A supplier of automation components needs a covered pneumatic slide: a single-axis unit that carries a tool plate between two end positions. Machine builders fit it into small assembly and transfer machines, often several side by side. It must therefore arrive complete, bolt straight onto the bed and be serviced in place.

The slide works level, indoors, under falling dust and chips. It handles small, light parts, so no air may leak out along the travel. The supply is dry, unoiled air. People lean on the unit while setting up a machine. Stops must be cushioned, each end position adjustable, and arrival at each end reported to the controller. The machine builder provides the valve, speed control and guarding.

Fixed interfaces:
- Tool plate: four M4 screws on 55 × 87 mm, the 87 mm across the travel, located by a 5 mm pin and a 5 mm key.
- Bed: M4 screws from below in slot-5 profile nuts, in two rows 64 mm apart.
- Air: M5 fittings.
- Signals: 24 V, M8 three-pin plugs to IEC 61076-2-104.

| Target | Value |
|---|---|
| Stroke | 350 mm |
| Payload | 3 kg, centre of mass within the tool-hole pattern and up to 50 mm above the tool face |
| Speed | up to 500 mm/s |
| Thrust | 110 N at 0.6 MPa |
| Supply | 0.2 to 0.7 MPa |
| End adjustment | at least 25 mm inward at each end |
| Length × width × height | at most 650 × 110 × 55 mm, without air fittings |
| Mass | at most 3.5 kg |
| Hand load on top, mid-length | 200 N, touching nothing that moves |
| Ambient temperature | up to 50 °C |
| Greasing | at most twice a year |
| Volume | 500 a year |

---

**What the brief asks of the structure**

The hard case is a stop at 500 mm/s with full air behind the carriage. With about 0.6 kg of moving parts and tool plate, 3.6 kg carries ½ × 3.6 × 0.5² = 0.45 J. Thrust at 0.7 MPa adds 141 N × 10 mm = 1.4 J. I choose 3 J absorbers and design for their full capacity: 3 J over 10 mm, doubled for the peak, is 600 N.

**Decisions**

1. **No rod leaves the body.** A rod cylinder needs a barrel longer than 350 mm and pushes its rod out another 350 mm, which breaks the 650 mm limit. A slotted rodless cylinder fits, but its sealing band can leak along the whole travel. I use a closed tube and pull the carriage through its wall with magnets. The price is a limited pull.

2. **16 mm bore.** At 0.6 MPa it gives 201 mm² × 0.6 = 121 N. Estimated drag of 11 N leaves 110 N, or 96 N if play lets the magnets pull fully sideways (24.5 N). A 12 mm bore gives only 68 N before drag.

3. **Cylinder beside the guide.** Stacked, the 28 mm magnet housing and 16 mm guide take 44 mm. The floor (5), carriage web (3.5) and the space up to the tool face (10) bring that to 62.5 mm, over the limit. Side by side, the tool face is at 48 mm. The tube lies 17.5 mm to one side of centre and the rail 15.5 mm to the other.

4. **A fixed cover with the carriage rising past both edges.** A cover that travelled with the 80 mm carriage would need 80 + 2 × 350 = 780 mm to shield the guide at both ends. The fixed cover is 75 mm wide over its feet and passes between two wings 78 mm apart, which carry the 87 mm tool pattern.

5. **A rib under the cover carries the leaning hand.** Without it the section has about 360 mm⁴ and sags 17 mm. A hollow 12 mm rib in a channel of the carriage raises this to 3800 mm⁴: 200 × 470³ / (48 × 70 000 × 3800) = 1.6 mm, with 2.5 mm free. The rib is off centre, so the cover twists; I estimate 2 mm at the near edge, with 3 mm free.

6. **Three magnets and four steel yokes in each stack.** Like poles face each other inside, with the opposite order outside. The tube is 316 stainless, 0.95 mm thick, so it does not shunt the field. I estimate 186 N of hold, and 169 N at 60 °C, against 141 N of thrust plus about 8 N of piston inertia in a 600 N stop with full payload. Empty, the inertia is about 48 N, which is too much.

7. **The slider floats in the carriage.** Two forks push the housing with 0.4 mm of end play, and it has 0.5 mm of room on each side. The guide therefore cannot bend the tube. The stops meet the carriage itself, so this play does not move the end positions.

8. **One size 15 rail with a long ball block.** In a 600 N stop the payload pushes with (600 − 141) × 3/3.6 = 382 N.
   - Pitch, payload 50 mm above the tool face: 382 N × 83 mm = 32 N·m.
   - Yaw, payload over the near wing: 382 × 59 + 141 × 33 + 77 × 20 − 600 × 15.5 (N·mm) = about 19 N·m.
   - Blocks of this size take about 58 N·m in pitch; I assume the same in yaw. Together the two cases use about 0.9 of that.
   - Four M3 screws at 1.5 N·m clamp with 2500 N each. Friction alone holds 4 × 2500 × 0.15 × 17.7 mm = 27 N·m. A milled shoulder against the ball block sets the tool face square.

9. **The absorbers are also the stops.** A hardened striker pushes the rod in 10 mm, then lands on the absorber's nose 0.5 mm before the rod bottoms. Turning the M10 × 1 body moves the end position, and a thin nut locks it.

10. **The tube is held by spring force, not by its length.** A spigot at each end seals radially. A rubber ring behind its flange presses it onto the tube's rim with an estimated 110 N. Air takes back 0.7 × (201 − 154) = 33 N and drag up to 24.5 N, so the tube is tight when new; what force the rubber keeps at 50 °C must be worked out.

11. **Switches on the guide side.** They lie in a groove away from the drive's stray field and are tripped by a small magnet under the far wing. Each lead hangs in a loop with slack for the end adjustment. Its M8 plug is screwed to the end block, so a pull on the cable does not reach the switch. The air tubes stay still.

**How the pieces are made**

- Base, cover and carriage: own extrusions in 6063-T6, which puts the grooves and hollows in the section. Bearing faces, ends, holes and the carriage's pocket are machined. The base and cover use 230 to 240 m a year each, the carriage only 40 m, so its die is the least used.
- End blocks and cover clamps: milled from 6061-T6 bar.
- Spigots, magnet housing and piston ends: turned 6061-T6.
- Piston shaft: 303 stainless. Yokes: free-cutting steel. Stack nut: brass.
- Wear rings and slider bushes: turned acetal, with grooves that store grease.
- Strikers: O1 tool steel, hardened and ground.
- Tube: bought honed, cut to length and ground outside.
- Bought: guide, absorbers, magnets, seals, switches, plugs, dowels and screws. The ring magnets and scrapers are made to order.

**Assembly and service**

1. Press the dowels into the base; screw down the rail against its shoulder and run on the ball block.
2. Fit the left spigot and end block.
3. Build the piston and the slider as separate stacks.
4. Push the greased tube onto the spigot, insert the piston and slide the housing over the tube. The piston runs ahead to the spigot; about 110 N then pushes the stacks into register.
5. Close with the right spigot and block.
6. Press the strikers and glue the switch magnet into the carriage. Lower it over the housing, press its shoulder to the ball block and screw it down.
7. Fit and set the absorbers, then the switches and plugs.
8. Lay on the cover and fasten its four clamps.

For yearly greasing of tube and rail, the tool plate comes off first, then the cover.

**Check against the brief**

- Stroke: met, 350 mm.
- Payload: guide reserve missed; the 600 N stop uses about 0.9 of the assumed guide moments, which the guide's supplier must confirm. That is a static safety of 1.1; makers ask for 2 or more under shock, so a softer stop or a larger guide is needed.
- Speed: to be tested. The narrowest passage, 2.5 mm, carries 100 cm³/s at 20 m/s. The stop takes 1.9 J of 3 J.
- Thrust: missed at the worst plays, 120.6 − 24.5 = 96 N. Wear rings and bushes need closer fits; even then 110 N has no reserve and is to be tested.
- Supply: 0.2 MPa gives 40 N, less 11 to 24.5 N of drag; starting is to be tested. At 0.7 MPa the magnets hold an estimated 169 N against 149 N with full payload. Empty (0.6 kg), the same 600 N stop asks 141 + 48 = 189 N and parts them, so the absorber must be softer here too; a pull test must confirm the hold.
- End adjustment: met, 28 mm of full thread beyond the lock nut.
- Size: met, 580 × 100 × 48 mm, including absorbers and lead loops.
- Mass: estimated at 2.7 to 3.0 kg; to be weighed.
- Hand load: to be tested; the rib sags 1.6 mm of 2.5 mm by calculation, but the edge's 2 mm of 3 mm is an estimate.
- Temperature: to be tested with the magnet pull at 50 °C.
- Greasing: planned yearly for rail and tube; the bore's grease, in dry air, is to be tested.
- Leakage along the travel: the tube has no opening there; the end seals get a leak test.
- Interfaces: met, with M4 on 55 × 87 mm, 5 mm pin and key, bed slots 64 mm apart, M5 ports and M8 three-pin plugs. Switching is to be tested.
- Volume: processes suit 500 a year; not costed.
- Side by side: not shown; the right air port and the switch screws open sideways, so the spacing must be set.

Weak spots, open until the buyer answers:
- An overload can part the magnets. They catch again with only about 43 N and need a push, or a stroke each way at 0.7 MPa, to return to register.
- There is no brake. Venting the air frees the carriage, so vertical use needs an outside lock.
- The gaps beside the cover are open. They are 10 mm high, admit dust and thrown chips, and need brush strips or the machine's guarding.

design.py (build123d, millimetres) builds the pieces and their assembly, and ends with product, the parts list, where each made piece names the folder of its shop programs. Its other words: bodies: what moves as one, the first standing still; joins: how the copies of a body hold; joints: a tree, each at 0 in the pose drawn; stops: copies that meet at the end of a range; followers: pushed along until they touch; cables: drawn only; order: each copy with the way it comes from, and how far; show: about six seconds of the product at work; carries: the load of its use; yearly: how many are made in a year; spec: the ratings, loads, sizes and flows of such a product; drives: what moves each axis; tools: tool points with their payload. Part 1 of 2:

FILE: design.py
"""Covered pneumatic slide, 16 mm bore, 350 mm stroke: a magnet-coupled rodless cylinder beside a ball guide."""
import math

from build123d import *


# ---- Main sizes
LENGTH = 480
WIDTH = 97
STROKE = 350
POSE = 28
BORE = 16
TUBE_Y, TUBE_Z = -17.5, 20  # cylinder axis
RAIL_Y, RAIL_Z = 15.5, 9  # middle of the rail's seat
ABSORBER_Z = 23
EDGE_R = 0.5  # corners of the extruded sections
BREAK = 0.3  # broken edges and lead-ins
SEAL_LEAD = 1  # length of the chamfers that seals are drawn over

# ---- Threads (pitch, tap drill, clearance hole) and holes
PITCH = {2: 0.4, 3: 0.5, 4: 0.7, 5: 0.8, 10: 1, 25: 1}
TAP_DRILL = {3: 2.5, 4: 3.3, 5: 4.2, 10: 9}
CLEAR = {3: 3.4, 4: 4.5}
DRILL_ANGLE = 118
TAP_LEAD = 0.2  # chamfer at a thread's mouth
TAP_RUNOUT = 2  # pitches of drilled hole under a thread
REAM_STOCK, REAM_RUNOUT = 0.2, 0.5

# ---- End blocks
BLOCK_T = 10
BLOCK_LIFT = 0.3  # the base alone bears on the user's table
SHOULDER_Z = 41
BLOCK_CROWN_Y, BLOCK_CROWN_FOOT, BLOCK_CROWN_R = 21.5, 25.5, 6  # the crown closes the cover's end and bears its rib's load
NOTCH_Z, NOTCH_H, NOTCH_Y = 23, 9, 44  # way for the switches and their leads
NUT_WAY_Z = 3  # a like notch lets the user's nuts into each T-slot; centre of its round end
BLOCK_SCREWS = [(s * y, z) for y, z in ((39.5, 10), (36, 23)) for s in (-1, 1)]  # M4
BLOCK_SCREW_L, BLOCK_CBORE_D, BLOCK_CBORE_H = 16, 7.5, 4.2
DOWELS = [(-41, 4), (41, 4)]
DOWEL_D, DOWEL_L, DOWEL_IN = 3, 10, 6  # ISO 2338, so deep in the base
DOWEL_SLIP, DOWEL_PRESS, DOWEL_ROOM = 0.03, 0.02, 0.5
DOWEL_SLOT = 0.6  # the near dowel locates a block; the far one clocks it, in a slot so much longer than wide
SEAT_D, SEAT_H, SEAT_LEAD = 14, 5, 0.6  # spigot's seat
SEAT_MOUTH = SEAT_D + 2 * SEAT_LEAD * math.tan(math.radians(30))
PORT, PORT_DEEP, PORT_Z = 5, 6, 17  # M5 x 0.8 air ports; a fitting's gasket seals on the block's milled face
PASSAGE_D, PASSAGE_L = 2.5, 29  # from the side port to the seat

# ---- Base
BASE_L = LENGTH - 2 * BLOCK_T
BASE_H = 31
STEP_Z, STEP_Y, TOP_Y = 15, 45, 43.5
TOE_Z, TOE_W = 6, 3  # groove for toe clamps
# The far upper C-slot takes the 4 mm round cylinder switches, away from the drive's stray field. The other three only hold the user's
# leads, 3.2 to 4 mm, which are pressed in through their mouths.
CSLOT_D, CSLOT_MOUTH, CSLOT_SET = 4.3, 3, 1.9
CSLOTS = [(TOP_Y, 27), (STEP_Y, 18)]
# T-slots for M4 profile nuts of slot 5, 8 x 11.5, which slide in from the ends: at 2.8 N m a nut presses the lips with 150 MPa.
TSLOT_Y, TSLOT_MOUTH, TSLOT_LIP, TSLOT_W, TSLOT_H, TSLOT_BEVEL = 32, 5, 1.8, 8.6, 4.5, 1.5
CAVITY_Y, FLOOR_Z, FAR_FLOOR_Z, RIB_Z = 32.5, 5, 9.5, 11.5
HOLLOW_Y, HOLLOW_Z, HOLLOW_TOP, HOLLOW_SLANT = 38.5, 15, 18.5, 2  # lightening of the walls
RIB_Y, ARCH_W, ARCH_H = 4.5, 48, 2  # the rib behind the rail's shoulder, and the arch in the underside into which the rail's threads open
RELIEF_W, RELIEF_Z = 1.5, 8  # a groove on each side of the rail's seat
BASE_THREAD = 12

# ---- Cover and its clamps
COVER_W, COVER_Z, COVER_R = 72, 46, 1.2
COVER_T, COVER_SIDE, COVER_SLANT = 1.6, 8, 4
# A hollow rib runs under the cover, in a channel of the carriage: I = 3800 mm4. A leaning hand, 200 N at mid-span, stresses the cover to 85 MPa.
# With no help from the clamps its near edge sags 2 mm, of 3 mm to the carriage, and the rib 1.7 of 2.5.
SPINE_W, SPINE_Z, SPINE_WALL, SPINE_FLOOR = 12, 32.5, 2, 2.5
REBATE_W, REBATE_H, REBATE_R = 54, 0.3, 5.5  # under each end; it lies on the crown, and the rib's ends locate the cover between the end blocks
FOOT_W, FOOT_T, FOOT_R = 75, 1.5, 0.4
LINE_Y, LINE_W = 30, 0.5  # two fine lines along the top
COVER_PLAY = 0.2  # between the rebate's end and the end block
CLAMP_L, CLAMP_W, CLAMP_T, CLAMP_GAP = 12, 9, 4, 0.1
CLAMP_HEEL, CLAMP_LIFT = 1.5, 0.3  # it stands on its heel and presses the cover's foot with 180 N; the leaning hand makes that 310 N and 165 MPa
CLAMP_SCREW_Y, CLAMP_SCREW_L = 43.5, 10

# ---- Ball guide: miniature size 15, long block
RAIL_L, RAIL_W, RAIL_H, RAIL_WAIST = 450, 15, 10, 12.6
RAIL_PITCH, RAIL_HOLES, RAIL_HOLE, RAIL_HEAD, RAIL_SINK, RAIL_SCREW_L = 40, 11, 3.5, 6, 4.5, 12
GUIDE_H, GUIDE_GAP, GUIDE_W, GUIDE_L, GUIDE_STEEL_L = 16, 4, 32, 58.8, 43.4
GUIDE_PITCH, GUIDE_THREAD, GUIDE_PLAY = 25, 4, 0.05
RAIL_XS = [(k - (RAIL_HOLES - 1) / 2) * RAIL_PITCH for k in range(RAIL_HOLES)]
GUIDE_HOLES = [(i * GUIDE_PITCH / 2, j * GUIDE_PITCH / 2) for i in (-1, 1) for j in (-1, 1)]

# ---- Tube and spigots
TUBE_D = 17.9  # ground outside, from cylinder tube 18 x 1 that comes honed to H8, Ra 0.4
# Lead-ins: the mouth opens to 17, for cup lips of 16.4 and O-rings that stand at 16.6; the nose closes to 17.5, for scrapers whose mouth is 18.2.
TUBE_LEAD, TUBE_LEAD_L, TUBE_NOSE, TUBE_NOSE_L = 0.5, 1.5, 0.2, 1
PILOT_L, PILOT_PLAY, FLANGE_D, FLANGE_T, NOSE_L, NOSE_PLAY, SPIGOT_BORE = 4, 0.06, 18, 2.4, 10, 0.15, 4
CORD, GROOVE_W, GROOVE_H = 1.5, 2, 1.2  # O-rings, squeezed by a fifth
PILOT_GROOVE, NOSE_GROOVE = 2, 5  # middle of each groove, from the end block's face and from the flange
SEAT_RING, TUBE_RING = 11.5, 13.5
# A rubber ring behind each flange presses the spigot onto the tube's rim with about 110 N; air and drag take back 45 N at most, so the tube has no end play.
CUSHION_RING, CUSHION_CORD, CUSHION_GAP = 14, 2, 1.6
TUBE_SEAT = CUSHION_GAP + FLANGE_T
TUBE_L = BASE_L - 2 * TUBE_SEAT

# ---- Magnet stacks
# They hold 186 N (169 N at 60 C) against the 141 N of 0.7 MPa, under which the slider lags the piston by 2.1 mm. Once parted they catch 20 mm
# out of register, with only 43 N; 110 N brings them back, by hand or by one stroke each way at 0.7 MPa.
MAGNETS, MAGNET_T, MAGNET_EDGE, YOKE_T = 3, 7, 0.2, 2.5
INNER_MAGNET, INNER_YOKE = (15, 5.1), (15.4, 5.03)  # outside, hole
OUTER_MAGNET, OUTER_YOKE = (23.9, 18.6), (23.95, 18.5)
STACK_L = MAGNETS * MAGNET_T + (MAGNETS + 1) * YOKE_T
YOKE_XS = [k * (MAGNET_T + YOKE_T) - STACK_L / 2 for k in range(MAGNETS + 1)]
MAGNET_XS = [x + YOKE_T for x in YOKE_XS[:-1]]
GREASE_W, GREASE_H = 2, 0.4  # a groove in each wear ring and bush stores grease

# ---- Piston
SHAFT_D, SHAFT_PILOT = 5, 2.5
SHAFT_THREAD, SHAFT_THREAD_L, SHAFT_LEAD, SHAFT_NECK_D, SHAFT_NECK_L = 4, 7, 0.5, 3, 1.3
PISTON_D, PISTON_END_L, PISTON_PILOT, PISTON_THREAD = 15.4, 20, 3, 11.2  # at the stroke's end the spigot is 5.5 mm away, so the piston can't run out of register there
WEAR_D, WEAR_SEAT, WEAR_L, WEAR_PLAY, WEAR_FLOAT = 15.92, 12, 9, 0.04, 0.15
CUP_AT, CUP_SEAT, CUP_W, CUP_GROOVE = 11, 10, 2.8, 3.15
CUP_LIP, CUP_GRIP = 0.2, 0.2  # the outer and the inner lip are pressed in so far: 12% of the seal
PISTON_FLATS, PISTON_FLATS_L = 13, 2.5

# ---- Magnet slider
# A ring nut draws bushes, yokes and magnets solid against the housing's closed end, whatever their tolerances add up to.
HOUSING_D, HOUSING_BORE, HOUSING_END, HOUSING_HOLE = 28, 24, 5.5, 19.4
HOUSING_THREAD, HOUSING_THREAD_L, HOUSING_RELIEF_D, HOUSING_RELIEF_L = 25, 6.5, 25.2, 2  # M25 x 1, whose core is the bore
STACK_NUT_T, STACK_NUT_LEAD, STACK_NUT_SLOT, STACK_NUT_SLOT_H = 5, 0.6, 3, 1.5
BUSH_D, BUSH_BORE, BUSH_L = 23.96, 17.98, 10
SCRAPER_D, SCRAPER_T, SCRAPER_MOUTH = 21, 2, 18.2
SCRAPER_LIP, SCRAPER_GRIP = 0.1, 0.1  # its lip and its rim are pressed in so far
SCRAPER_SEAT = SCRAPER_T + 0.2  # deeper than the scraper, which so carries no thrust
BUSH_GROOVE = (BUSH_L - SCRAPER_SEAT - GREASE_W) / 2
CLAMPED_L = STACK_L + 2 * BUSH_L
HOUSING_L = CLAMPED_L + 2 * HOUSING_END

# ---- Carriage
CARRIAGE_L, WING_W, WING_Z, WING_TOP = 80, 9.5, 34, 48
TOOL_X, TOOL_Y, TOOL_THREAD = 55, 87, 8  # M4
TOOL_HOLES = [(i * TOOL_X / 2, j * TOOL_Y / 2) for i in (-1, 1) for j in (-1, 1)]
KEY_W, KEY_H, PIN_H = 5, 3, 4.5  # key slot in the near wing, 5 H7 hole in the far one
WEB_TOP = 38
CHANNEL_W, CHANNEL_Z = 16, 30  # way for the cover's rib
FORK_Z, FORK_R, FORK_LEAD, POST_Y = 16, 10, 0.8, 5.5
SLIDER_PLAY, SLIDER_FLOAT, POCKET_R = 0.4, 0.5, 3.5  # the stops meet the carriage, so this play leaves the end positions alone
POCKET_L = HOUSING_L + SLIDER_PLAY
POCKET_W = HOUSING_D + 2 * SLIDER_FLOAT
PAD_Z = RAIL_Z + GUIDE_H
# A milled shoulder lies against the ball block's reference side, which is the rail's too, and sets the tool face square to the travel.
# With it the four screws hold 39 N m of yaw; a stop with the payload on one wing asks 19 N m.
DATUM_L, DATUM_H, DATUM_LEAD = 44, 3, 0.5
DATUM_Y, DATUM_BACK = RAIL_Y - GUIDE_W / 2, TUBE_Y + POCKET_W / 2
CARRIAGE_SCREW_L, CARRIAGE_SCREW_IN, CARRIAGE_CBORE = 12, 3.4, 6
CARRIAGE_SCREW_Z = PAD_Z - CARRIAGE_SCREW_IN + CARRIAGE_SCREW_L
STRIKER_D, STRIKER_T, STRIKER_SHANK, STRIKER_L, STRIKER_PRESS = 9, 2, 5, 5.5, 0.03
STRIKER_NECK_D, STRIKER_NECK_L, STRIKER_HOLE = 4.4, 1.3, 6
SENSOR_D, SENSOR_T, SENSOR_PLAY = 5, 3, 0.2  # under the far wing, away from the drive's stray field

# ---- Shock absorbers, M10 x 1
ABSORBER_D, ABSORBER_OUT, TAIL_D, TAIL_L, TAIL_FLATS, TAIL_FLATS_L = 10, 50, 8.8, 16, 8, 6  # the tail's spanner flats
WAIST_D, WAIST_L, WAIST_RUN = 8.2, 2.5, 3  # the tail is drawn in behind the thread
ROD_D, ROD_STROKE, ROD_SPARE, ROD_GUIDE, ROD_HEAD_D, ROD_HEAD_L, ROD_PLAY = 3, 10, 0.5, 12, 6, 4, 0.04
NOSE_X = (STROKE + CARRIAGE_L) / 2 + STRIKER_T
ABSORBER_L = LENGTH / 2 + ABSORBER_OUT - NOSE_X
NUT_AF, NUT_T = 14, 3  # the absorber's own thin nut, which leaves room for a spanner on the fitting beside it

# ---- End switches, their plugs and the port plug
SWITCH_D, SWITCH_L, SWITCH_NECK, SWITCH_SCREW_AT, SWITCH_SCREW_L, SWITCH_SCREW_TIP = 4, 22, 2.8, 8, 4, 1.5
SWITCH_X = STROKE / 2 + 4  # the magnet's field along the slot is 8 mT here at the end of the stroke, and nil right under it
SWITCH_Y, SWITCH_Z = CSLOTS[0][0] - CSLOT_SET, CSLOTS[0][1]
SWITCH_LIFT = math.sqrt(CSLOT_D**2 - CSLOT_MOUTH**2) / 2 - math.sqrt(SWITCH_D**2 - CSLOT_MOUTH**2) / 2  # its screw lifts it against the slot's lips
SWITCH_SCREW_Y = SWITCH_Y - math.sqrt(CSLOT_D**2 - SWITCH_SCREW_TIP**2) / 2 + SWITCH_SCREW_L
# Each lead hangs in a loop behind the base, with 35 mm of slack for the 31 mm by which an absorber can shorten the stroke.
LEAD_D, LEAD_R, LEAD_TURNS, LEAD_LOOP_Z = 2.2, 7, (53, 38), 15
# Its M8 plug, A-coded to IEC 61076-2-104, lies in the end block's far notch and is screwed down by a sunk flange, so no pull reaches the switch.
LEAD_PLUG_D, LEAD_PLUG_L, LEAD_PLUG_THREAD, LEAD_PLUG_OUT = 8.8, 8, 8, 6
LEAD_PLUG_Y, LEAD_PLUG_Z = NOTCH_Y, NOTCH_Z + NOTCH_H / 2
EAR_W, EAR_T, EAR_PLAY, EAR_REACH, EAR_ANGLE = 6.8, 2, 0.2, 10, 145
EAR_AT = (LEAD_PLUG_Y + EAR_REACH * math.cos(math.radians(EAR_ANGLE)), LEAD_PLUG_Z + EAR_REACH * math.sin(math.radians(EAR_ANGLE)))
PLUG_SCREW_L = 8
PLUG_D, PLUG_T, PLUG_L = 9.5, 2.75, 6  # ISO 7380 M5
GASKET_D, GASKET_HOLE, GASKET_T = 10, 5.3, 1

MIN = (Align.CENTER, Align.CENTER, Align.MIN)
MAX = (Align.CENTER, Align.CENTER, Align.MAX)


# ---- Features that several pieces share
def point(d):
    """Length of a drill's point."""
    return d / 2 / math.tan(math.radians(DRILL_ANGLE / 2))


def drilled_depth(d, deep):
    """Full-diameter depth of the tap drill under a thread."""
    return deep + TAP_RUNOUT * PITCH[d]


def blind_hole(d, deep, pilot, pilot_deep, lead=BREAK):
    """A chamfered hole down from z = 0, finished to d over its drilled pilot."""
    with BuildPart() as hole:
        with BuildSketch(Plane.XZ):
            Polygon((0, 0), (0, -pilot_deep - point(pilot)), (pilot / 2, -pilot_deep), (pilot / 2, -deep), (d / 2, -deep), (d / 2, -lead), (d / 2 + lead, 0), align=None)
        revolve(axis=Axis.Z)
    return hole.part


def tapped(d, deep):
    return blind_hole(d, deep, TAP_DRILL[d], drilled_depth(d, deep), lead=TAP_LEAD)


def reamed(d, deep):
    return blind_hole(d, deep, round(d - REAM_STOCK, 1), deep + REAM_RUNOUT)


def facing(at, normal):
    """A place on a face whose outward normal is given."""
    return Location(Plane(origin=at, z_dir=normal))


def half_section(profile):
    """The sketch of a piece of revolution about z, from its (diameter, z) outline."""
    with BuildSketch(Plane.XZ) as section:
        Polygon(*[(d / 2, z) for d, z in profile], align=None)
    return section.sketch


def turned(profile):
    with BuildPart() as piece:
        revolve(half_section(profile), Axis.Z)
    return piece.part


def ring(outside, hole, length, edge=0):
    with BuildPart() as piece:
        with BuildSketch():
            Circle(outside / 2)
            Circle(hole / 2, mode=Mode.SUBTRACT)
        extrude(amount=length)
        if edge:
            chamfer(piece.edges().filter_by(GeomType.CIRCLE), edge)
    return piece.part


def mirrored(half):
    """A whole outline from its half at y > 0."""
    return half + [(-y, z) for y, z in reversed(half)]


# ---- Frame
def base_section(stock=0):
    """The base's extrusion; stock lies on the rail's seat and shoulder."""
    shoulder, seat_end, seat = RAIL_Y - RAIL_W / 2, RAIL_Y + RAIL_W / 2 + EDGE_R, RAIL_Z + stock
    slant_y = CAVITY_Y + HOLLOW_SLANT
    side = [(WIDTH / 2, 0), (WIDTH / 2, STEP_Z), (STEP_Y, STEP_Z), (STEP_Y, NOTCH_Z), (TOP_Y, NOTCH_Z), (TOP_Y, BASE_H), (CAVITY_Y, BASE_H),
            (CAVITY_Y, HOLLOW_TOP + HOLLOW_SLANT), (slant_y, HOLLOW_TOP), (HOLLOW_Y, HOLLOW_TOP), (HOLLOW_Y, HOLLOW_Z), (slant_y, HOLLOW_Z)]
    floor = [(slant_y, FAR_FLOOR_Z), (seat_end + RELIEF_W, FAR_FLOOR_Z), (seat_end + RELIEF_W, RELIEF_Z), (seat_end, RELIEF_Z), (seat_end, seat),
             (shoulder + RELIEF_W, seat), (shoulder + RELIEF_W, RELIEF_Z), (shoulder - EDGE_R, RELIEF_Z), (shoulder - EDGE_R, RAIL_Z + EDGE_R),
             (shoulder + stock, RAIL_Z + EDGE_R), (shoulder + stock, RIB_Z), (RIB_Y, RIB_Z), (RIB_Y, FLOOR_Z), (HOLLOW_Z - FLOOR_Z - slant_y, FLOOR_Z)]
    roof = TSLOT_LIP + TSLOT_H
    t_slot = [(TSLOT_MOUTH / 2, 0), (TSLOT_MOUTH / 2, TSLOT_LIP), (TSLOT_W / 2, TSLOT_LIP), (TSLOT_W / 2, roof - TSLOT_BEVEL), (TSLOT_W / 2 - TSLOT_BEVEL, roof)]
    with BuildSketch() as section:
        Polygon(*side, *floor, *[(-y, z) for y, z in reversed(side)], align=None)
        with Locations((WIDTH / 2, TOE_Z), (-WIDTH / 2, TOE_Z)):
            Rectangle(2 * TOE_W, TOE_W, mode=Mode.SUBTRACT)
        Rectangle(ARCH_W, 2 * ARCH_H, mode=Mode.SUBTRACT)
        with Locations((TSLOT_Y, 0), (-TSLOT_Y, 0)):
            Polygon(*mirrored(t_slot), align=None, mode=Mode.SUBTRACT)
        milled = lambda v: shoulder - 2 * EDGE_R < v.X < seat_end + EDGE_R and v.Y > FLOOR_Z
        fillet([v for v in section.vertices() if not milled(v)], EDGE_R)
        for face, z in CSLOTS:
            with Locations((face - CSLOT_SET, z), (CSLOT_SET - face, z)):
                Circle(CSLOT_D / 2, mode=Mode.SUBTRACT)
            with Locations((face, z), (-face, z)):
                Rectangle(2 * CSLOT_SET, CSLOT_MOUTH, mode=Mode.SUBTRACT)
    return section.sketch


def make_base():
    with BuildPart() as base:
        extrude(Plane.YZ * base_section(), amount=BASE_L / 2, both=True)
        with Locations(*[(x, RAIL_Y, RAIL_Z) for x in RAIL_XS]):
            CounterSinkHole(3 / 2, 3 / 2 + TAP_LEAD, RAIL_Z - ARCH_H, 90)
        for s in (-1, 1):
            with Locations(*[facing((s * BASE_L / 2, y, z), (s, 0, 0)) for y, z in BLOCK_SCREWS]):
                add(tapped(4, BASE_THREAD), mode=Mode.SUBTRACT)
            with Locations(*[facing((s * BASE_L / 2, y, z), (s, 0, 0)) for y, z in DOWELS]):
                add(reamed(DOWEL_D - DOWEL_PRESS, DOWEL_IN), mode=Mode.SUBTRACT)
    return base.part


def cover_section():
    inner, under = COVER_W / 2 - COVER_SIDE, COVER_Z - COVER_T
    outside = [(FOOT_W / 2, SHOULDER_Z), (FOOT_W / 2, SHOULDER_Z + FOOT_T), (COVER_W / 2, SHOULDER_Z + FOOT_T), (COVER_W / 2, COVER_Z)]
    with BuildSketch() as section:
        Polygon(*mirrored([(inner - COVER_SLANT, under), (inner, SHOULDER_Z), *outside]), align=None)
        with Locations((RAIL_Y, under)):
            Rectangle(SPINE_W, under - SPINE_Z, align=(Align.CENTER, Align.MAX))
            Rectangle(SPINE_W - 2 * SPINE_WALL, under - SPINE_Z - SPINE_FLOOR, align=(Align.CENTER, Align.MAX), mode=Mode.SUBTRACT)
        fillet(section.vertices().group_by(Axis.Y)[-1], COVER_R)
        fillet([v for v in section.vertices() if v.Y < under + EDGE_R], FOOT_R)
        with Locations((LINE_Y, COVER_Z), (-LINE_Y, COVER_Z)):
            RegularPolygon(LINE_W / 2, 4, mode=Mode.SUBTRACT)
    return section.sketch


def make_cover():
    with BuildPart() as cover:
        extrude(Plane.YZ * cover_section(), amount=LENGTH / 2, both=True)
        with BuildSketch(Plane.XY.offset(COVER_Z - COVER_T + REBATE_H)):
            with Locations((LENGTH / 2, 0), (-LENGTH / 2, 0)):
                RectangleRounded(2 * (BLOCK_T + COVER_PLAY), REBATE_W, REBATE_R)
        extrude(amount=SPINE_Z - COVER_Z, mode=Mode.SUBTRACT)
    return cover.part


def block_outline(notches=True):
    crown = COVER_Z - COVER_T + REBATE_H
    with BuildSketch() as outline:
        Polygon(*mirrored([(WIDTH / 2, BLOCK_LIFT), (WIDTH / 2, SHOULDER_Z), (BLOCK_CROWN_FOOT, SHOULDER_Z), (BLOCK_CROWN_Y, crown)]), align=None)
        fillet([v for v in outline.vertices() if abs(abs(v.X) - BLOCK_CROWN_FOOT) < 0.01], BLOCK_CROWN_R)
        if notches:
            with Locations((WIDTH / 2, NOTCH_Z + NOTCH_H / 2), (-WIDTH / 2, NOTCH_Z + NOTCH_H / 2)):
                SlotCenterToCenter(WIDTH - 2 * NOTCH_Y, NOTCH_H, mode=Mode.SUBTRACT)
            with Locations((TSLOT_Y, 0), (-TSLOT_Y, 0)):
                SlotCenterToCenter(2 * NUT_WAY_Z, NOTCH_H, rotation=90, mode=Mode.SUBTRACT)
    return outline.sketch


def ear_outline(play=0):
    """The flange of a lead's plug, from the plug's axis to its screw."""
    with BuildSketch() as outline:
        with Locations(((LEAD_PLUG_Y + EAR_AT[0]) / 2, (LEAD_PLUG_Z + EAR_AT[1]) / 2)):
            SlotCenterToCenter(EAR_REACH, EAR_W + play, rotation=EAR_ANGLE)
    return outline.sketch


def end_block(s):
    """The block at the end x * s > 0, its inner face on x = 0. The right one has the side port."""
    inner, outer = (-s, 0, 0), (s, 0, 0)
    with BuildPart() as block:
        extrude(Plane.YZ * block_outline(), amount=BLOCK_T, dir=outer)
        chamfer(block.faces().sort_by(Axis.X)[-(s > 0)].edges(), BREAK)
        with Locations(*[facing((s * BLOCK_T, y, z), outer) for y, z in BLOCK_SCREWS]):
            CounterBoreHole(CLEAR[4] / 2, BLOCK_CBORE_D / 2, BLOCK_CBORE_H, BLOCK_T)
        with Locations(facing((s * BLOCK_T, 0, ABSORBER_Z), outer), facing((0, 0, ABSORBER_Z), inner)):
            CounterSinkHole(ABSORBER_D / 2, ABSORBER_D / 2 + BREAK, BLOCK_T, 90)
        with Locations(facing((0, TUBE_Y, TUBE_Z), inner)):
            add(turned([(0, 0), (0, -SEAT_H), (SEAT_D, -SEAT_H), (SEAT_D, -SEAT_LEAD), (SEAT_MOUTH, 0)]), mode=Mode.SUBTRACT)
        with Locations(facing((s * BLOCK_T, TUBE_Y, TUBE_Z), outer)):
            CounterSinkHole(PORT / 2, PORT / 2 + TAP_LEAD, BLOCK_T, 90)
        with Locations(*[facing((0, y, z), inner) for y, z in DOWELS]):
            add(reamed(DOWEL_D + DOWEL_SLIP, DOWEL_L - DOWEL_IN + DOWEL_ROOM), mode=Mode.SUBTRACT)
        with BuildSketch(Plane.YZ):
            with Locations(DOWELS[-1]):
                SlotCenterToCenter(DOWEL_SLOT, DOWEL_D + DOWEL_SLIP)
        extrude(amount=s * (DOWEL_L - DOWEL_IN + DOWEL_ROOM), mode=Mode.SUBTRACT)
        with Locations(*[(s * (BLOCK_T - CLAMP_W / 2), j * CLAMP_SCREW_Y, SHOULDER_Z) for j in (-1, 1)]):
            CounterSinkHole(3 / 2, 3 / 2 + TAP_LEAD, SHOULDER_Z - NOTCH_Z - NOTCH_H + 1, 90)
        extrude(Plane.YZ.offset(s * BLOCK_T) * ear_outline(EAR_PLAY), amount=EAR_T, dir=inner, mode=Mode.SUBTRACT)
        with Locations(facing((s * (BLOCK_T - EAR_T), *EAR_AT), outer)):
            CounterSinkHole(3 / 2, 3 / 2 + TAP_LEAD, BLOCK_T - EAR_T, 90)
        if s > 0:
            with Locations(facing((BLOCK_T / 2, -WIDTH / 2, PORT_Z), (0, -1, 0))):
                add(tapped(PORT, PORT_DEEP), mode=Mode.SUBTRACT)
                add(turned([(0, 0), (0, -PASSAGE_L - point(PASSAGE_D)), (PASSAGE_D, -PASSAGE_L), (PASSAGE_D, 0)]), mode=Mode.SUBTRACT)
    return block.part


def make_left_end_block():
    return end_block(-1)


def make_right_end_block():
    return end_block(1)


CLAMP_TOE_Y = COVER_W / 2 + CLAMP_GAP - CLAMP_SCREW_Y
CLAMP_HEEL_Y = CLAMP_TOE_Y + CLAMP_L
CLAMP_STEP_Y = FOOT_W / 2 + BREAK - CLAMP_SCREW_Y


def make_cover_clamp():
    """Its screw on the z axis, its heel toward +y."""
    heel = CLAMP_HEEL_Y - CLAMP_HEEL
    with BuildPart() as clamp:
        with BuildSketch(Plane.YZ):
            Polygon((CLAMP_HEEL_Y, 0), (CLAMP_HEEL_Y, CLAMP_T), (CLAMP_TOE_Y, CLAMP_T), (CLAMP_TOE_Y, FOOT_T), (CLAMP_STEP_Y, FOOT_T), (CLAMP_STEP_Y, CLAMP_LIFT),
                    (heel, CLAMP_LIFT), (heel, 0), align=None)
        extrude(amount=CLAMP_W / 2, both=True)
        with Locations((0, 0, CLAMP_T)):
            Hole(CLEAR[3] / 2)
    return clamp.part


# ---- Cylinder
def make_cylinder_tube():
    end = TUBE_L / 2
    half = [(BORE, end - TUBE_LEAD_L), (BORE + 2 * TUBE_LEAD, end), (TUBE_D - 2 * TUBE_NOSE, end), (TUBE_D, end - TUBE_NOSE_L)]
    with BuildPart() as tube:
        revolve(half_section(half + [(d, -z) for d, z in reversed(half)]), Axis.Z)
    return tube.part


PILOT_D, NOSE_D = SEAT_D - PILOT_PLAY, BORE - NOSE_PLAY
SPIGOT_GROOVES = [(SEAT_D - 2 * GROOVE_H, -PILOT_GROOVE), (BORE - 2 * GROOVE_H, TUBE_SEAT + NOSE_GROOVE)]  # root diameter, middle


def make_spigot():
    """The end block's inner face is z = 0; the nose points into the tube along +z."""
    tip = TUBE_SEAT + NOSE_L
    with BuildPart() as spigot:
        revolve(half_section([(0, -PILOT_L), (PILOT_D, -PILOT_L), (PILOT_D, CUSHION_GAP), (FLANGE_D, CUSHION_GAP), (FLANGE_D, TUBE_SEAT),
                              (NOSE_D, TUBE_SEAT), (NOSE_D, tip - SEAL_LEAD), (NOSE_D - SEAL_LEAD, tip), (0, tip)]), Axis.Z)
        chamfer(spigot.edges().filter_by(GeomType.CIRCLE).sort_by(Axis.Z)[0], BREAK)
        Hole(SPIGOT_BORE / 2)
        for root, z in SPIGOT_GROOVES:
            with Locations((0, 0, z - GROOVE_W / 2)):
                add(ring(FLANGE_D, root, GROOVE_W), mode=Mode.SUBTRACT)
    return spigot.part


SHAFT_SHOULDER = STACK_L / 2 + SHAFT_PILOT
SHAFT_TIP = SHAFT_SHOULDER + SHAFT_THREAD_L


def make_piston_shaft():
    neck = SHAFT_SHOULDER + SHAFT_NECK_L
    half = [(0, SHAFT_TIP), (SHAFT_THREAD - 2 * SHAFT_LEAD, SHAFT_TIP), (SHAFT_THREAD, SHAFT_TIP - SHAFT_LEAD), (SHAFT_THREAD, neck), (SHAFT_NECK_D, neck),
            (SHAFT_NECK_D, SHAFT_SHOULDER), (SHAFT_D - 2 * BREAK, SHAFT_SHOULDER), (SHAFT_D, SHAFT_SHOULDER - BREAK)]
    with BuildPart() as shaft:
        revolve(half_section(half + [(d, -z) for d, z in reversed(half)]), Axis.Z)
    return shaft.part


WEAR_JOURNAL = WEAR_SEAT - WEAR_PLAY


def make_piston_end():
    """It presses on the stack with z = 0, and is screwed on with threadlocker."""
    with BuildPart() as end:
        revolve(half_section([(0, 0), (WEAR_JOURNAL, 0), (WEAR_JOURNAL, WEAR_L + WEAR_FLOAT), (PISTON_D, WEAR_L + WEAR_FLOAT),
                              (PISTON_D, PISTON_END_L - SEAL_LEAD), (PISTON_D - SEAL_LEAD, PISTON_END_L), (0, PISTON_END_L)]), Axis.Z)
        chamfer(end.edges().filter_by(GeomType.CIRCLE).sort_by(Axis.Z)[0], BREAK)
        with Locations((0, 0, CUP_AT)):
            add(ring(BORE, CUP_SEAT, CUP_GROOVE), mode=Mode.SUBTRACT)
        with Locations(facing((0, 0, 0), (0, 0, -1))):
            add(tapped(SHAFT_THREAD, PISTON_THREAD), mode=Mode.SUBTRACT)
            CounterSinkHole(INNER_YOKE[1] / 2, INNER_YOKE[1] / 2 + BREAK, PISTON_PILOT, 90)
        with Locations(*[(0, j * (PISTON_FLATS + BORE) / 2, PISTON_END_L) for j in (-1, 1)]):
            Box(BORE, BORE, PISTON_FLATS_L, align=MAX, mode=Mode.SUBTRACT)
    return end.part


def make_inner_yoke():
    with BuildPart() as yoke:
        Cylinder(INNER_YOKE[0] / 2, YOKE_T, align=MIN)
        Hole(INNER_YOKE[1] / 2)
    return yoke.part


def make_outer_yoke():
    with BuildPart() as yoke:
        Cylinder(OUTER_YOKE[0] / 2, YOKE_T, align=MIN)
        Hole(OUTER_YOKE[1] / 2)
    return yoke.part


def make_wear_ring():
    with BuildPart() as wear:
        Cylinder(WEAR_D / 2, WEAR_L, align=MIN)
        Hole(WEAR_SEAT / 2)
        with Locations((0, 0, (WEAR_L - GREASE_W) / 2)):
            add(ring(BORE, WEAR_D - 2 * GREASE_H, GREASE_W), mode=Mode.SUBTRACT)
    return wear.part


# ---- Magnet slider
def make_magnet_housing():
    """Its thread toward +z."""
    end = HOUSING_L / 2
    with BuildPart() as housing:
        Cylinder(HOUSING_D / 2, HOUSING_L)
        Hole(HOUSING_HOLE / 2)
        chamfer(housing.edges().filter_by(GeomType.CIRCLE), BREAK)
        with Locations((0, 0, end)):
            Hole(HOUSING_BORE / 2, HOUSING_L - HOUSING_END)
            CounterSinkHole(HOUSING_THREAD / 2, HOUSING_THREAD / 2 + TAP_LEAD, HOUSING_THREAD_L, 90)
        with Locations((0, 0, end - HOUSING_THREAD_L)):
            Cylinder(HOUSING_RELIEF_D / 2, HOUSING_RELIEF_L, align=MAX, mode=Mode.SUBTRACT)
    return housing.part


def make_stack_nut():
    """It presses on the bush with z = 0; a socket with two dogs drives it by the slot in its other face."""
    with BuildPart() as nut:
        Cylinder(HOUSING_THREAD / 2, STACK_NUT_T, align=MIN)
        chamfer(nut.edges().filter_by(GeomType.CIRCLE), STACK_NUT_LEAD)
        Hole(HOUSING_HOLE / 2)
        with Locations((0, 0, STACK_NUT_T)):
            Box(HOUSING_D, STACK_NUT_SLOT, STACK_NUT_SLOT_H, align=MAX, mode=Mode.SUBTRACT)
    return nut.part


def make_slider_bush():
    """It presses on the stack with z = 0; the scraper lies in the recess at its other end."""
    with BuildPart() as bush:
        Cylinder(BUSH_D / 2, BUSH_L, align=MIN)
        chamfer(bush.edges().filter_by(GeomType.CIRCLE), BREAK)
        with Locations((0, 0, BUSH_L)):
            CounterBoreHole(BUSH_BORE / 2, SCRAPER_D / 2, SCRAPER_SEAT)
        chamfer(bush.edges().filter_by(GeomType.CIRCLE).group_by(SortBy.RADIUS)[0], BREAK)
        with Locations((0, 0, BUSH_GROOVE)):
            Cylinder(BUSH_BORE / 2 + GREASE_H, GREASE_W, align=MIN, mode=Mode.SUBTRACT)
    return bush.part


# ---- Carriage
def carriage_section(stock=0):
    """The carriage's extrusion; stock lies on the wings' tops and under the pad for the ball block."""
    wing, top, pad = WIDTH / 2 - WING_W, WING_TOP + stock, PAD_Z - stock
    near, far = TUBE_Y - HOUSING_D / 2, RAIL_Y + GUIDE_W / 2
    upper = [(WIDTH / 2, WING_Z), (WIDTH / 2, top), (wing, top), (wing, WEB_TOP)]
    with BuildSketch() as section:
        Polygon(*mirrored(upper), (near, WING_Z), (near, FORK_Z), (POST_Y, FORK_Z), (POST_Y, pad), (far, pad), (far, WING_Z), align=None)
        with Locations((RAIL_Y, WEB_TOP)):
            Rectangle(CHANNEL_W, 2 * (WEB_TOP - CHANNEL_Z), mode=Mode.SUBTRACT)
        with Locations((TUBE_Y, TUBE_Z)):
            Circle(FORK_R, mode=Mode.SUBTRACT)
            Rectangle(2 * FORK_R, 2 * FORK_R, align=(Align.CENTER, Align.MAX), mode=Mode.SUBTRACT)
        fillet([v for v in section.vertices() if all(abs(v.Y - z) > 0.01 for z in (top, pad, TUBE_Z))], EDGE_R)
    return section.sketch


POCKET_TOP = TUBE_Z + POCKET_W / 2


def pocket_outline():
    """Room for the magnet slider, with a relief at each corner so that the drive faces are flat from side to side."""
    with BuildSketch() as outline:
        with Locations((0, TUBE_Y)):
            Rectangle(POCKET_L, POCKET_W)
            with GridLocations(POCKET_L - 2 * POCKET_R, POCKET_W, 2, 2):
                Circle(POCKET_R)
    return outline.sketch


def make_carriage():
    with BuildPart() as carriage:
        extrude(Plane.YZ * carriage_section(), amount=CARRIAGE_L / 2, both=True)
        with Locations((0, 0, PAD_Z)):
            Box(POCKET_L, WIDTH, PAD_Z - FORK_Z, align=MAX, mode=Mode.SUBTRACT)
        extrude(Plane.XY.offset(POCKET_TOP) * pocket_outline(), amount=FORK_Z - POCKET_TOP, mode=Mode.SUBTRACT)
        with BuildSketch(Plane.YZ):  # the shoulder for the ball block
            low = PAD_Z - DATUM_H
            Polygon((DATUM_BACK, PAD_Z), (DATUM_BACK, low), (DATUM_Y - DATUM_LEAD, low), (DATUM_Y, low + DATUM_LEAD), (DATUM_Y, PAD_Z), align=None)
        extrude(amount=DATUM_L / 2, both=True)
        with BuildSketch(Plane.XZ):  # lead-ins at the forks' tips
            with Locations((POCKET_L / 2, FORK_Z), (-POCKET_L / 2, FORK_Z)):
                RegularPolygon(FORK_LEAD, 4)
        extrude(amount=WIDTH / 2, both=True, mode=Mode.SUBTRACT)
        with Locations(*[(x, RAIL_Y + y, WEB_TOP) for x, y in GUIDE_HOLES]):
            CounterBoreHole(CLEAR[3] / 2, CARRIAGE_CBORE / 2, WEB_TOP - CARRIAGE_SCREW_Z, WEB_TOP - PAD_Z)
        with Locations(*[(x, y, WING_TOP) for x, y in TOOL_HOLES]):
            add(tapped(4, TOOL_THREAD), mode=Mode.SUBTRACT)
        with Locations((0, TOOL_Y / 2, WING_TOP)):
            add(reamed(KEY_W, PIN_H), mode=Mode.SUBTRACT)
        with Locations((0, -TOOL_Y / 2, WING_TOP)):
            Box(KEY_W, WING_W + 2 * BREAK, KEY_H, align=MAX, mode=Mode.SUBTRACT)
        with Locations(facing((0, SWITCH_Y, WING_Z), (0, 0, -1))):
            Cylinder((SENSOR_D + SENSOR_PLAY) / 2, SENSOR_T, align=MAX, mode=Mode.SUBTRACT)
        with Locations(*[facing((s * CARRIAGE_L / 2, 0, ABSORBER_Z), (s, 0, 0)) for s in (-1, 1)]):
            add(reamed(STRIKER_SHANK, STRIKER_HOLE), mode=Mode.SUBTRACT)
    return carriage.part


def make_striker():
    """The head stands on z = 0, over a relief for grinding the shank."""
    shank = STRIKER_SHANK + STRIKER_PRESS
    with BuildPart() as striker:
        Cylinder(STRIKER_D / 2, STRIKER_T, align=MIN)
        Cylinder(shank / 2, STRIKER_L, align=MAX)
        rims = striker.edges().filter_by(GeomType.CIRCLE).sort_by(Axis.Z)
        chamfer([rims[0], rims[-1]], BREAK)
        with Locations((0, 0, -STRIKER_NECK_L)):
            add(ring(STRIKER_D, STRIKER_NECK_D, STRIKER_NECK_L), mode=Mode.SUBTRACT)
    return striker.part


# ---- Bought parts
def rail_section(play):
    w, n, h = RAIL_W / 2 + play, RAIL_WAIST / 2 + play, RAIL_H
    with BuildSketch(Plane.YZ) as section:
        Polygon(*mirrored([(w, -play), (w, 0.45 * h), (n, 0.58 * h), (n, 0.68 * h), (w, 0.8 * h), (w, 0.95 * h + play), (w - 0.05 * h, h + play)]), align=None)
    return section.sketch


def make_rail():
    with BuildPart() as rail:
        extrude(rail_section(0), amount=RAIL_L / 2, both=True)
        with Locations(*[(x, 0, RAIL_H) for x in RAIL_XS]):
            CounterBoreHole(RAIL_HOLE / 2, RAIL_HEAD / 2, RAIL_SINK)
    return rail.part


def make_ball_block():
    with BuildPart() as block:
        with Locations((0, 0, GUIDE_GAP)):
            Box(GUIDE_STEEL_L, GUIDE_W, GUIDE_H - GUIDE_GAP, align=MIN)
            chamfer(block.edges().filter_by(Axis.X).group_by(Axis.Z)[-1], BREAK)
            Box(GUIDE_L, GUIDE_W - 1, GUIDE_H - GUIDE_GAP - 0.6, align=MIN)  # return caps and end seals
        extrude(rail_section(GUIDE_PLAY), amount=GUIDE_L / 2, both=True, mode=Mode.SUBTRACT)
        with Locations(*[(x, y, GUIDE_H) for x, y in GUIDE_HOLES]):
            Hole(3 / 2, GUIDE_THREAD)
    return block.part


ROD_ROOM = ROD_GUIDE + ROD_HEAD_L + ROD_STROKE + ROD_SPARE


def make_absorber_body():
    """Its nose on z = 0, its tail toward +z."""
    step = ABSORBER_L - TAIL_L
    with BuildPart() as body:
        add(turned([(ROD_D + ROD_PLAY, 0), (ABSORBER_D - 1.2, 0), (ABSORBER_D, 0.6), (ABSORBER_D, step - WAIST_RUN), (WAIST_D, step), (WAIST_D, step + WAIST_L),
                    (TAIL_D, step + WAIST_L + WAIST_RUN), (TAIL_D, ABSORBER_L - 0.8), (TAIL_D - 1.6, ABSORBER_L),
                    (0, ABSORBER_L), (0, ROD_ROOM), (ROD_HEAD_D + ROD_PLAY, ROD_ROOM), (ROD_HEAD_D + ROD_PLAY, ROD_GUIDE), (ROD_D + ROD_PLAY, ROD_GUIDE)]))
        with Locations(*[(j * (TAIL_FLATS + TAIL_D) / 2, 0, ABSORBER_L) for j in (-1, 1)]):
            Box(TAIL_D, TAIL_D, TAIL_FLATS_L, align=MAX, mode=Mode.SUBTRACT)
    return body.part


def make_absorber_rod():
    return turned([(0, -ROD_STROKE), (ROD_D - 2 * BREAK, -ROD_STROKE), (ROD_D, BREAK - ROD_STROKE), (ROD_D, ROD_GUIDE), (ROD_HEAD_D, ROD_GUIDE),
                   (ROD_HEAD_D, ROD_GUIDE + ROD_HEAD_L), (0, ROD_GUIDE + ROD_HEAD_L)])


def make_lock_nut():
    corners = NUT_AF / math.cos(math.radians(30))
    with BuildPart() as nut:
        with BuildSketch():
            RegularPolygon(corners / 2, 6)
        extrude(amount=NUT_T)
        add(turned([(ABSORBER_D, 0), (NUT_AF - 0.2, 0), (corners + 0.2, 0.7), (corners + 0.2, NUT_T - 0.7), (NUT_AF - 0.2, NUT_T), (ABSORBER_D, NUT_T)]), mode=Mode.INTERSECT)
    return nut.part


def screw(d, length, head, key, socket):
    """head: its (diameter, z) outline from the shank up; key: the hexagon socket, socket deep."""
    top, tip = head[-1][1], 0.12 * d
    with BuildPart() as piece:
        add(turned([(0, -length), (d - 2 * tip, -length), (d, tip - length), *head, (0, top)]))
        with BuildSketch(Plane.XY.offset(top)):
            RegularPolygon(key / 2, 6, major_radius=False)
        extrude(amount=-socket, mode=Mode.SUBTRACT)
    return piece.part


def make_cap_screw(d, length):
    head, key = {3: (5.5, 2.5), 4: (7, 3)}[d]  # ISO 4762
    return screw(d, length, [(d, 0), (head, 0), (head, 0.9 * d), (0.9 * head, d)], key, 0.55 * d)


def make_switch_screw():
    return screw(2, SWITCH_SCREW_L, [(2, 0)], 0.9, 1.2)


def make_port_plug():
    return screw(PORT, PLUG_L, [(PORT, 0), (PLUG_D, 0), (PLUG_D, 0.4), (8.6, 1.1), (6.6, 2.1), (3.8, PLUG_T)], 3, 2)


def make_pan_screw(length):
    head, high, recess, slit = 5.6, 2.4, 3, 0.7  # ISO 7045 M3
    with BuildPart() as piece:
        with BuildSketch(Plane.XZ):
            with BuildLine():
                Polyline((recess / 2, high), (0, high), (0, -length), (1.15, -length), (1.5, 0.35 - length), (1.5, 0), (head / 2, 0), (head / 2, 1))
                RadiusArc((head / 2, 1), (recess / 2, high), -1.6)
            make_face()
        revolve(axis=Axis.Z)
        for plane in (Plane.XZ, Plane.YZ):
            with BuildSketch(plane):
                Polygon((-slit / 2, 0.7), (slit / 2, 0.7), (recess / 2, high), (-recess / 2, high), align=None)
            extrude(amount=slit / 2, both=True, mode=Mode.SUBTRACT)
    return piece.part


def disc(d, length, edge):
    with BuildPart() as piece:
        Cylinder(d / 2, length, align=MIN)
        chamfer(piece.edges().filter_by(GeomType.CIRCLE), edge)
    return piece.part


def make_dowel():
    return disc(DOWEL_D, DOWEL_L, BREAK)


def make_sensor_magnet():
    return disc(SENSOR_D, SENSOR_T, 0.2)


def make_inner_magnet():
    """Magnetised along its axis; neighbours face each other with like poles."""
    return ring(*INNER_MAGNET, MAGNET_T, MAGNET_EDGE)


def make_outer_magnet():
    """Each lies over an inner magnet, with its poles the other way round."""
    return ring(*OUTER_MAGNET, MAGNET_T, MAGNET_EDGE)


def make_plug_gasket():
    return ring(GASKET_D, GASKET_HOLE, GASKET_T)


def make_o_ring(hole, cord=CORD):
    with BuildPart() as o_ring:
        Torus((hole + cord) / 2, cord / 2)
    return o_ring.part


def make_cup_seal():
    """Its back on z = 0, its lips toward the pressure; the lips are drawn as they stand free."""
    lip, grip, mid = BORE + 2 * CUP_LIP, CUP_SEAT - 2 * CUP_GRIP, (BORE + CUP_SEAT) / 2
    return turned([(CUP_SEAT, 0), (PISTON_D, 0), (lip, CUP_W - 0.4), (lip - 0.4, CUP_W), (lip - 1.6, CUP_W), (mid + 0.6, CUP_W / 2), (mid - 0.6, CUP_W / 2),
                   (grip + 1.6, CUP_W), (grip + 0.4, CUP_W), (grip, CUP_W - 0.4)])


def make_scraper():
    """Drawn as it stands free. Its lip is chamfered, so that it rides over the tube's nose and leaves the film of grease."""
    lip, rim = TUBE_D - 2 * SCRAPER_LIP, SCRAPER_D + 2 * SCRAPER_GRIP
    return turned([(BUSH_BORE + 2 * BREAK, 0), (rim - 2 * BREAK, 0), (rim, BREAK), (rim, SCRAPER_T), (HOUSING_HOLE + 0.4, SCRAPER_T), (HOUSING_HOLE, SCRAPER_T - 0.6),
                   (SCRAPER_MOUTH + 0.6, SCRAPER_T), (SCRAPER_MOUTH, SCRAPER_T), (lip, SCRAPER_T - 0.4), (lip, SCRAPER_T - 0.7)])


def make_end_switch():
    """Along z, its lead at +z and its neck toward +y, in the mouth of the C-slot."""
    with BuildPart() as switch:
        with BuildSketch():
            Circle(SWITCH_D / 2)
            Rectangle(SWITCH_NECK, CSLOT_SET + BREAK, align=(Align.CENTER, Align.MIN))
        extrude(amount=SWITCH_L / 2, both=True)
        with Locations(facing((0, 0, -SWITCH_SCREW_AT), (0, 1, 0))):
            Cylinder(2 / 2, 2 * SWITCH_D, mode=Mode.SUBTRACT)
    return switch.part


def make_lead_plug():
    """Its flange's face on z = 0, its thread toward +z and its screw toward +x; three pins stand in the shroud, and their pattern keys it."""
    shroud, pin_d, pin_circle = 5.6, 1, 3.4
    with BuildPart() as plug:
        Cylinder(LEAD_PLUG_D / 2, LEAD_PLUG_L, align=MAX)
        Cylinder(LEAD_PLUG_THREAD / 2, LEAD_PLUG_OUT, align=MIN)
        rims = plug.edges().filter_by(GeomType.CIRCLE).sort_by(Axis.Z)
        chamfer([rims[0], rims[-1]], 2 * BREAK)
        with BuildSketch():
            with Locations((EAR_REACH / 2, 0)):
                SlotCenterToCenter(EAR_REACH, EAR_W)
            with Locations((EAR_REACH, 0)):
                Circle(CLEAR[3] / 2, mode=Mode.SUBTRACT)
        extrude(amount=-EAR_T)
        Cylinder(shroud / 2, LEAD_PLUG_OUT, align=MIN, mode=Mode.SUBTRACT)
        with PolarLocations(pin_circle / 2, 3):
            Cylinder(pin_d / 2, LEAD_PLUG_OUT - 1, align=MIN)
    return plug.part


def on_x(x, y, z, s=1):
    """Lays a piece's z axis along s * X, with its y axis up for either s."""
    return Location(Plane(origin=(x, y, z), x_dir=(0, s, 0), z_dir=(s, 0, 0)))


def on_tube(x, s=1):
    """The same on the cylinder's axis."""
    return on_x(x, TUBE_Y, TUBE_Z, s)

ENDS = (-1, 1)
CORNERS = [(i, j) for i in ENDS for j in ENDS]
CLAMP_X = (LENGTH - CLAMP_W) / 2

if __name__ == "__main__":
    cover_clamp, clamp_screw, spigot, dowel = make_cover_clamp(), make_pan_screw(CLAMP_SCREW_L), make_spigot(), make_dowel()
    block_screw, rail_screw, carriage_screw = make_cap_screw(4, BLOCK_SCREW_L), make_cap_screw(3, RAIL_SCREW_L), make_cap_screw(3, CARRIAGE_SCREW_L)
    seat_ring, tube_ring, cup_seal, scraper = make_o_ring(SEAT_RING), make_o_ring(TUBE_RING), make_cup_seal(), make_scraper()
    absorber_body, absorber_rod, lock_nut = make_absorber_body(), make_absorber_rod(), make_lock_nut()
    end_switch, switch_screw, lead_plug, plug_screw = make_end_switch(), make_switch_screw(), make_lead_plug(), make_pan_screw(PLUG_SCREW_L)
    inner_magnet, outer_magnet = make_inner_magnet(), make_outer_magnet()
    inner_yoke, outer_yoke, piston_end, wear_ring = make_inner_yoke(), make_outer_yoke(), make_piston_end(), make_wear_ring()
    slider_bush, striker, cushion_ring = make_slider_bush(), make_striker(), make_o_ring(CUSHION_RING, CUSHION_CORD)
    assembly = Compound(children=[
        Location() * make_base(),  # Base-1
        Location() * make_cover(),  # Cover-1
        Location((-BASE_L / 2, 0, 0)) * make_left_end_block(),  # Left end block-1
        Location((BASE_L / 2, 0, 0)) * make_right_end_block(),  # Right end block-1
        *[Location((i * CLAMP_X, j * CLAMP_SCREW_Y, SHOULDER_Z), (0, 0, 90 - 90 * j)) * cover_clamp for i, j in CORNERS],  # Cover clamp
        *[Location((i * CLAMP_X, j * CLAMP_SCREW_Y, SHOULDER_Z + CLAMP_T)) * clamp_screw for i, j in CORNERS],  # Clamp screw
        *[on_x(s * (LENGTH / 2 - BLOCK_CBORE_H), y, z, s) * block_screw for s in ENDS for y, z in BLOCK_SCREWS],  # Block screw
        *[on_x(s * (BASE_L / 2 - DOWEL_IN), y, z, s) * dowel for s in ENDS for y, z in DOWELS],  # Dowel
        Location((0, RAIL_Y, RAIL_Z)) * make_rail(),  # Rail-1
        *[Location((x, RAIL_Y, RAIL_Z + RAIL_H - RAIL_SINK)) * rail_screw for x in RAIL_XS],  # Rail screw
        on_tube(0) * make_cylinder_tube(),  # Cylinder tube-1
        *[on_tube(s * BASE_L / 2, -s) * spigot for s in ENDS],  # Spigot
        *[on_tube(s * (BASE_L / 2 + PILOT_GROOVE)) * seat_ring for s in ENDS],  # Seat O-ring
        *[on_tube(s * (TUBE_L / 2 - NOSE_GROOVE)) * tube_ring for s in ENDS],  # Tube O-ring
        *[on_tube(s * (BASE_L - CUSHION_GAP) / 2) * cushion_ring for s in ENDS],  # Cushion ring
        on_tube(LENGTH / 2) * make_plug_gasket(),  # Plug gasket-1
        on_tube(LENGTH / 2 + GASKET_T) * make_port_plug(),  # Port plug-1
        *[on_x(s * NOSE_X, 0, ABSORBER_Z, s) * absorber_body for s in ENDS],  # Absorber body
        *[on_x(s * NOSE_X, 0, ABSORBER_Z, s) * absorber_rod for s in ENDS],  # Absorber rod
        *[on_x(s * LENGTH / 2, 0, ABSORBER_Z, s) * Rot(0, 0, 30) * lock_nut for s in ENDS],  # Lock nut
        *[on_x(s * SWITCH_X, SWITCH_Y + SWITCH_LIFT, SWITCH_Z, s) * Rot(0, 0, -90 * s) * end_switch for s in ENDS],  # End switch
        *[facing((s * (SWITCH_X - SWITCH_SCREW_AT), SWITCH_SCREW_Y, SWITCH_Z), (0, 1, 0)) * switch_screw for s in ENDS],  # Switch screw
        *[on_x(s * LENGTH / 2, LEAD_PLUG_Y, LEAD_PLUG_Z, s) * Rot(0, 0, 90 + s * (EAR_ANGLE - 90)) * lead_plug for s in ENDS],  # Lead plug
        *[on_x(s * LENGTH / 2, *EAR_AT, s) * plug_screw for s in ENDS],  # Plug screw
        Location((POSE, 0, 0)) * make_carriage(),  # Carriage-1
        Location((POSE, RAIL_Y, RAIL_Z)) * make_ball_block(),  # Ball block-1
        *[Location((POSE + x, RAIL_Y + y, CARRIAGE_SCREW_Z)) * carriage_screw for x, y in GUIDE_HOLES],  # Carriage screw
        *[on_x(POSE + s * CARRIAGE_L / 2, 0, ABSORBER_Z, s) * striker for s in ENDS],  # Striker
        Location((POSE, SWITCH_Y, WING_Z)) * make_sensor_magnet(),  # Sensor magnet-1
        on_tube(POSE) * make_magnet_housing(),  # Magnet housing-1
        *[on_tube(POSE + x) * outer_yoke for x in YOKE_XS],  # Outer yoke
        *[on_tube(POSE + x) * outer_magnet for x in MAGNET_XS],  # Outer magnet
        *[on_tube(POSE + s * STACK_L / 2, s) * slider_bush for s in ENDS],  # Slider bush
        *[on_tube(POSE + s * (STACK_L / 2 + BUSH_L - SCRAPER_SEAT), s) * scraper for s in ENDS],  # Scraper
        on_tube(POSE + CLAMPED_L / 2) * make_stack_nut(),  # Stack nut-1
        on_tube(POSE) * make_piston_shaft(),  # Piston shaft-1
        *[on_tube(POSE + x) * inner_yoke for x in YOKE_XS],  # Inner yoke
        *[on_tube(POSE + x) * inner_magnet for x in MAGNET_XS],  # Inner magnet
        *[on_tube(POSE + s * STACK_L / 2, s) * piston_end for s in ENDS],  # Piston end
        *[on_tube(POSE + s * STACK_L / 2, s) * wear_ring for s in ENDS],  # Wear ring
        *[on_tube(POSE + s * (STACK_L / 2 + CUP_AT), s) * cup_seal for s in ENDS],  # Cup seal
    ])


def copies(name, count, first=1):
    return [f"{name}-{k}" for k in range(first, first + count)]


def made(folder, material, finish, **more):
    return {"folder": folder, "material": material, "finish": finish, **more}


def thread(male, d, start, end):
    return {"male": male, "d": d, "pitch": PITCH[d], "from": start, "to": end}


def put(names, way=None, travel=None):
    step = {"put": [names] if isinstance(names, str) else names}
    return step | {"from": way, "travel": travel} if way else step


def stack(kind, travel):
    """Yokes and magnets in turn, from the left one on."""
    names = [f"{kind} {'magnet' if k % 2 else 'yoke'}-{k // 2 + 1}" for k in range(2 * MAGNETS + 1)]
    return [put(name, RIGHT, travel) for name in names]


def lead_bend(x, y, z, along, turn):
    """Places and headings of a lead that starts along x, turns away from the base, and then turns down."""
    c, n = math.cos(math.radians(turn)), math.sin(math.radians(turn))
    drop = (x + along * LEAD_R * (n + c), y + LEAD_R * (1 - c + n))
    return [(Vector(x, y, z), Vector(along, 0, 0)), (Vector(x + along * LEAD_R * n, y + LEAD_R * (1 - c), z), Vector(along * c, n, 0)),
            *[(Vector(*drop, height), Vector(DOWN)) for height in (z - LEAD_R, LEAD_LOOP_Z)]]


def lead_way(s):
    """From the switch to its plug, with a half circle hanging between the two bends."""
    first = lead_bend(SWITCH_X + SWITCH_L / 2, SWITCH_Y, SWITCH_Z, 1, LEAD_TURNS[0])
    last = [(at, -way) for at, way in reversed(lead_bend(LENGTH / 2 - LEAD_PLUG_L, LEAD_PLUG_Y, LEAD_PLUG_Z, -1, LEAD_TURNS[1]))]
    a, b = first[-1][0], last[0][0]
    bottom = ((a + b) / 2 + Vector(DOWN) * (b - a).length / 2, Vector(RIGHT))
    return [["frame", [s * at.X, at.Y, at.Z], [s * way.X, way.Y, way.Z]] for at, way in (*first, bottom, *last)]


def absorber_seat(s):
    return thread(False, ABSORBER_D, [s * BLOCK_T, 0, ABSORBER_Z], [0, 0, ABSORBER_Z])


LEFT, RIGHT, UP, DOWN, BACK = [-1, 0, 0], [1, 0, 0], [0, 0, 1], [0, 0, -1], [0, 1, 0]
TO_LEFT, TO_RIGHT = -STROKE / 2 - POSE, STROKE / 2 - POSE
TO_SPIGOT = NOSE_L + STACK_L / 2 + PISTON_END_L - TUBE_L / 2 - POSE  # the piston meets the left spigot
GUIDE = "profile rail and carriage miniature 15, long, 450 long, 6.37 kN"
ABSORBER = "hydraulic shock absorber M10 x 1, 10 mm stroke, 3 J, spring return"
EXTRUDED, PLATE = "aluminium 6063-T6", "aluminium 6061-T6"
CLEAR_COAT, SATIN, BLACK = "#b0b2b6 anodised aluminium", "#8e8c87 anodised aluminium", "#141416 anodised aluminium"

product = {
    "name": "Covered pneumatic slide, 16 mm bore, 350 mm stroke",
    "yearly": 500,
    "pieces": {
        "Base": made("base", EXTRUDED, CLEAR_COAT),
        "Cover": made("cover", EXTRUDED, SATIN),
        "Left end block": made("left_end_block", PLATE, BLACK, threads=[absorber_seat(-1)]),
        "Right end block": made("right_end_block", PLATE, BLACK, threads=[absorber_seat(1), thread(False, PORT, [BLOCK_T, TUBE_Y, TUBE_Z], [SEAT_H, TUBE_Y, TUBE_Z])]),
        "Cover clamp": made("cover_clamp", PLATE, BLACK),
        "Cylinder tube": made("cylinder_tube", "stainless steel 316", "stainless steel"),
        "Spigot": made("spigot", PLATE, "aluminium"),
        "Carriage": made("carriage", EXTRUDED, BLACK),
        "Striker": made("striker", "tool steel O1", "ground steel"),
        "Magnet housing": made("magnet_housing", PLATE, CLEAR_COAT,
                               threads=[thread(False, HOUSING_THREAD, [0, 0, HOUSING_L / 2], [0, 0, HOUSING_L / 2 - HOUSING_THREAD_L])]),
        "Stack nut": made("stack_nut", "brass C360", "brass", threads=[thread(True, HOUSING_THREAD, [0, 0, 0], [0, 0, STACK_NUT_T])]),
        "Outer yoke": made("outer_yoke", "free-cutting steel 11SMnPb30", "zinc steel"),
        "Slider bush": made("slider_bush", "acetal (POM)", "white plastic"),
        "Piston shaft": made("piston_shaft", "stainless steel 303", "stainless steel",
                             threads=[thread(True, SHAFT_THREAD, [0, 0, s * SHAFT_TIP], [0, 0, s * (SHAFT_SHOULDER + SHAFT_NECK_L)]) for s in ENDS]),
        "Piston end": made("piston_end", PLATE, "aluminium", threads=[thread(False, SHAFT_THREAD, [0, 0, PISTON_PILOT], [0, 0, PISTON_THREAD])]),
        "Inner yoke": made("inner_yoke", "free-cutting steel 11SMnPb30", "zinc steel"),
        "Wear ring": made("wear_ring", "acetal (POM)", "white plastic"),
        "Rail": {"bought": GUIDE, "material": "bearing steel", "finish": "ground steel", "grams": 477},
        "Ball block": {"bought": GUIDE, "material": "bearing steel", "finish": "ground steel", "grams": 92,
                       "threads": [thread(False, 3, [x, y, GUIDE_H], [x, y, GUIDE_H - GUIDE_THREAD]) for x, y in GUIDE_HOLES]},
        "Absorber body": {"bought": ABSORBER, "material": "steel", "finish": "blackened steel", "grams": 30,
                          "threads": [thread(True, ABSORBER_D, [0, 0, 0], [0, 0, ABSORBER_L - TAIL_L])]},
        "Absorber rod": {"bought": ABSORBER, "material": "steel", "finish": "chrome", "grams": 2},
        # The ring magnets are ground to order, within 0.05, and the scrapers moulded to order; neither is a catalogue size.
        "Inner magnet": {"bought": "ring magnet 15 x 5.1 x 7, magnetised along, neodymium N45M", "material": "neodymium magnet", "finish": "nickel", "grams": 8.2},
        "Outer magnet": {"bought": "ring magnet 23.9 x 18.6 x 7, magnetised along, neodymium N45M", "material": "neodymium magnet", "finish": "nickel", "grams": 9.3},
        "Sensor magnet": {"bought": "MAGNET 5x3"},
        "Cup seal": {"bought": "pneumatic piston cup seal 16 x 10 x 2.8, NBR, 10 bar", "material": "rubber NBR", "finish": "black rubber", "grams": 0.3},
        "Scraper": {"bought": "scraper ring 17.9 x 21 x 2, NBR", "material": "rubber NBR", "finish": "black rubber", "grams": 0.2},
        "Seat O-ring": {"bought": "ORING 11.5x1.5", "material": "rubber NBR"},
        "Tube O-ring": {"bought": "ORING 13.5x1.5", "material": "rubber NBR"},
        "Cushion ring": {"bought": "ORING 14x2", "material": "rubber NBR"},
        "Port plug": {"bought": "ISO7380 M5x6", "finish": "stainless steel"},
        "Plug gasket": {"bought": "NYLON M5"},
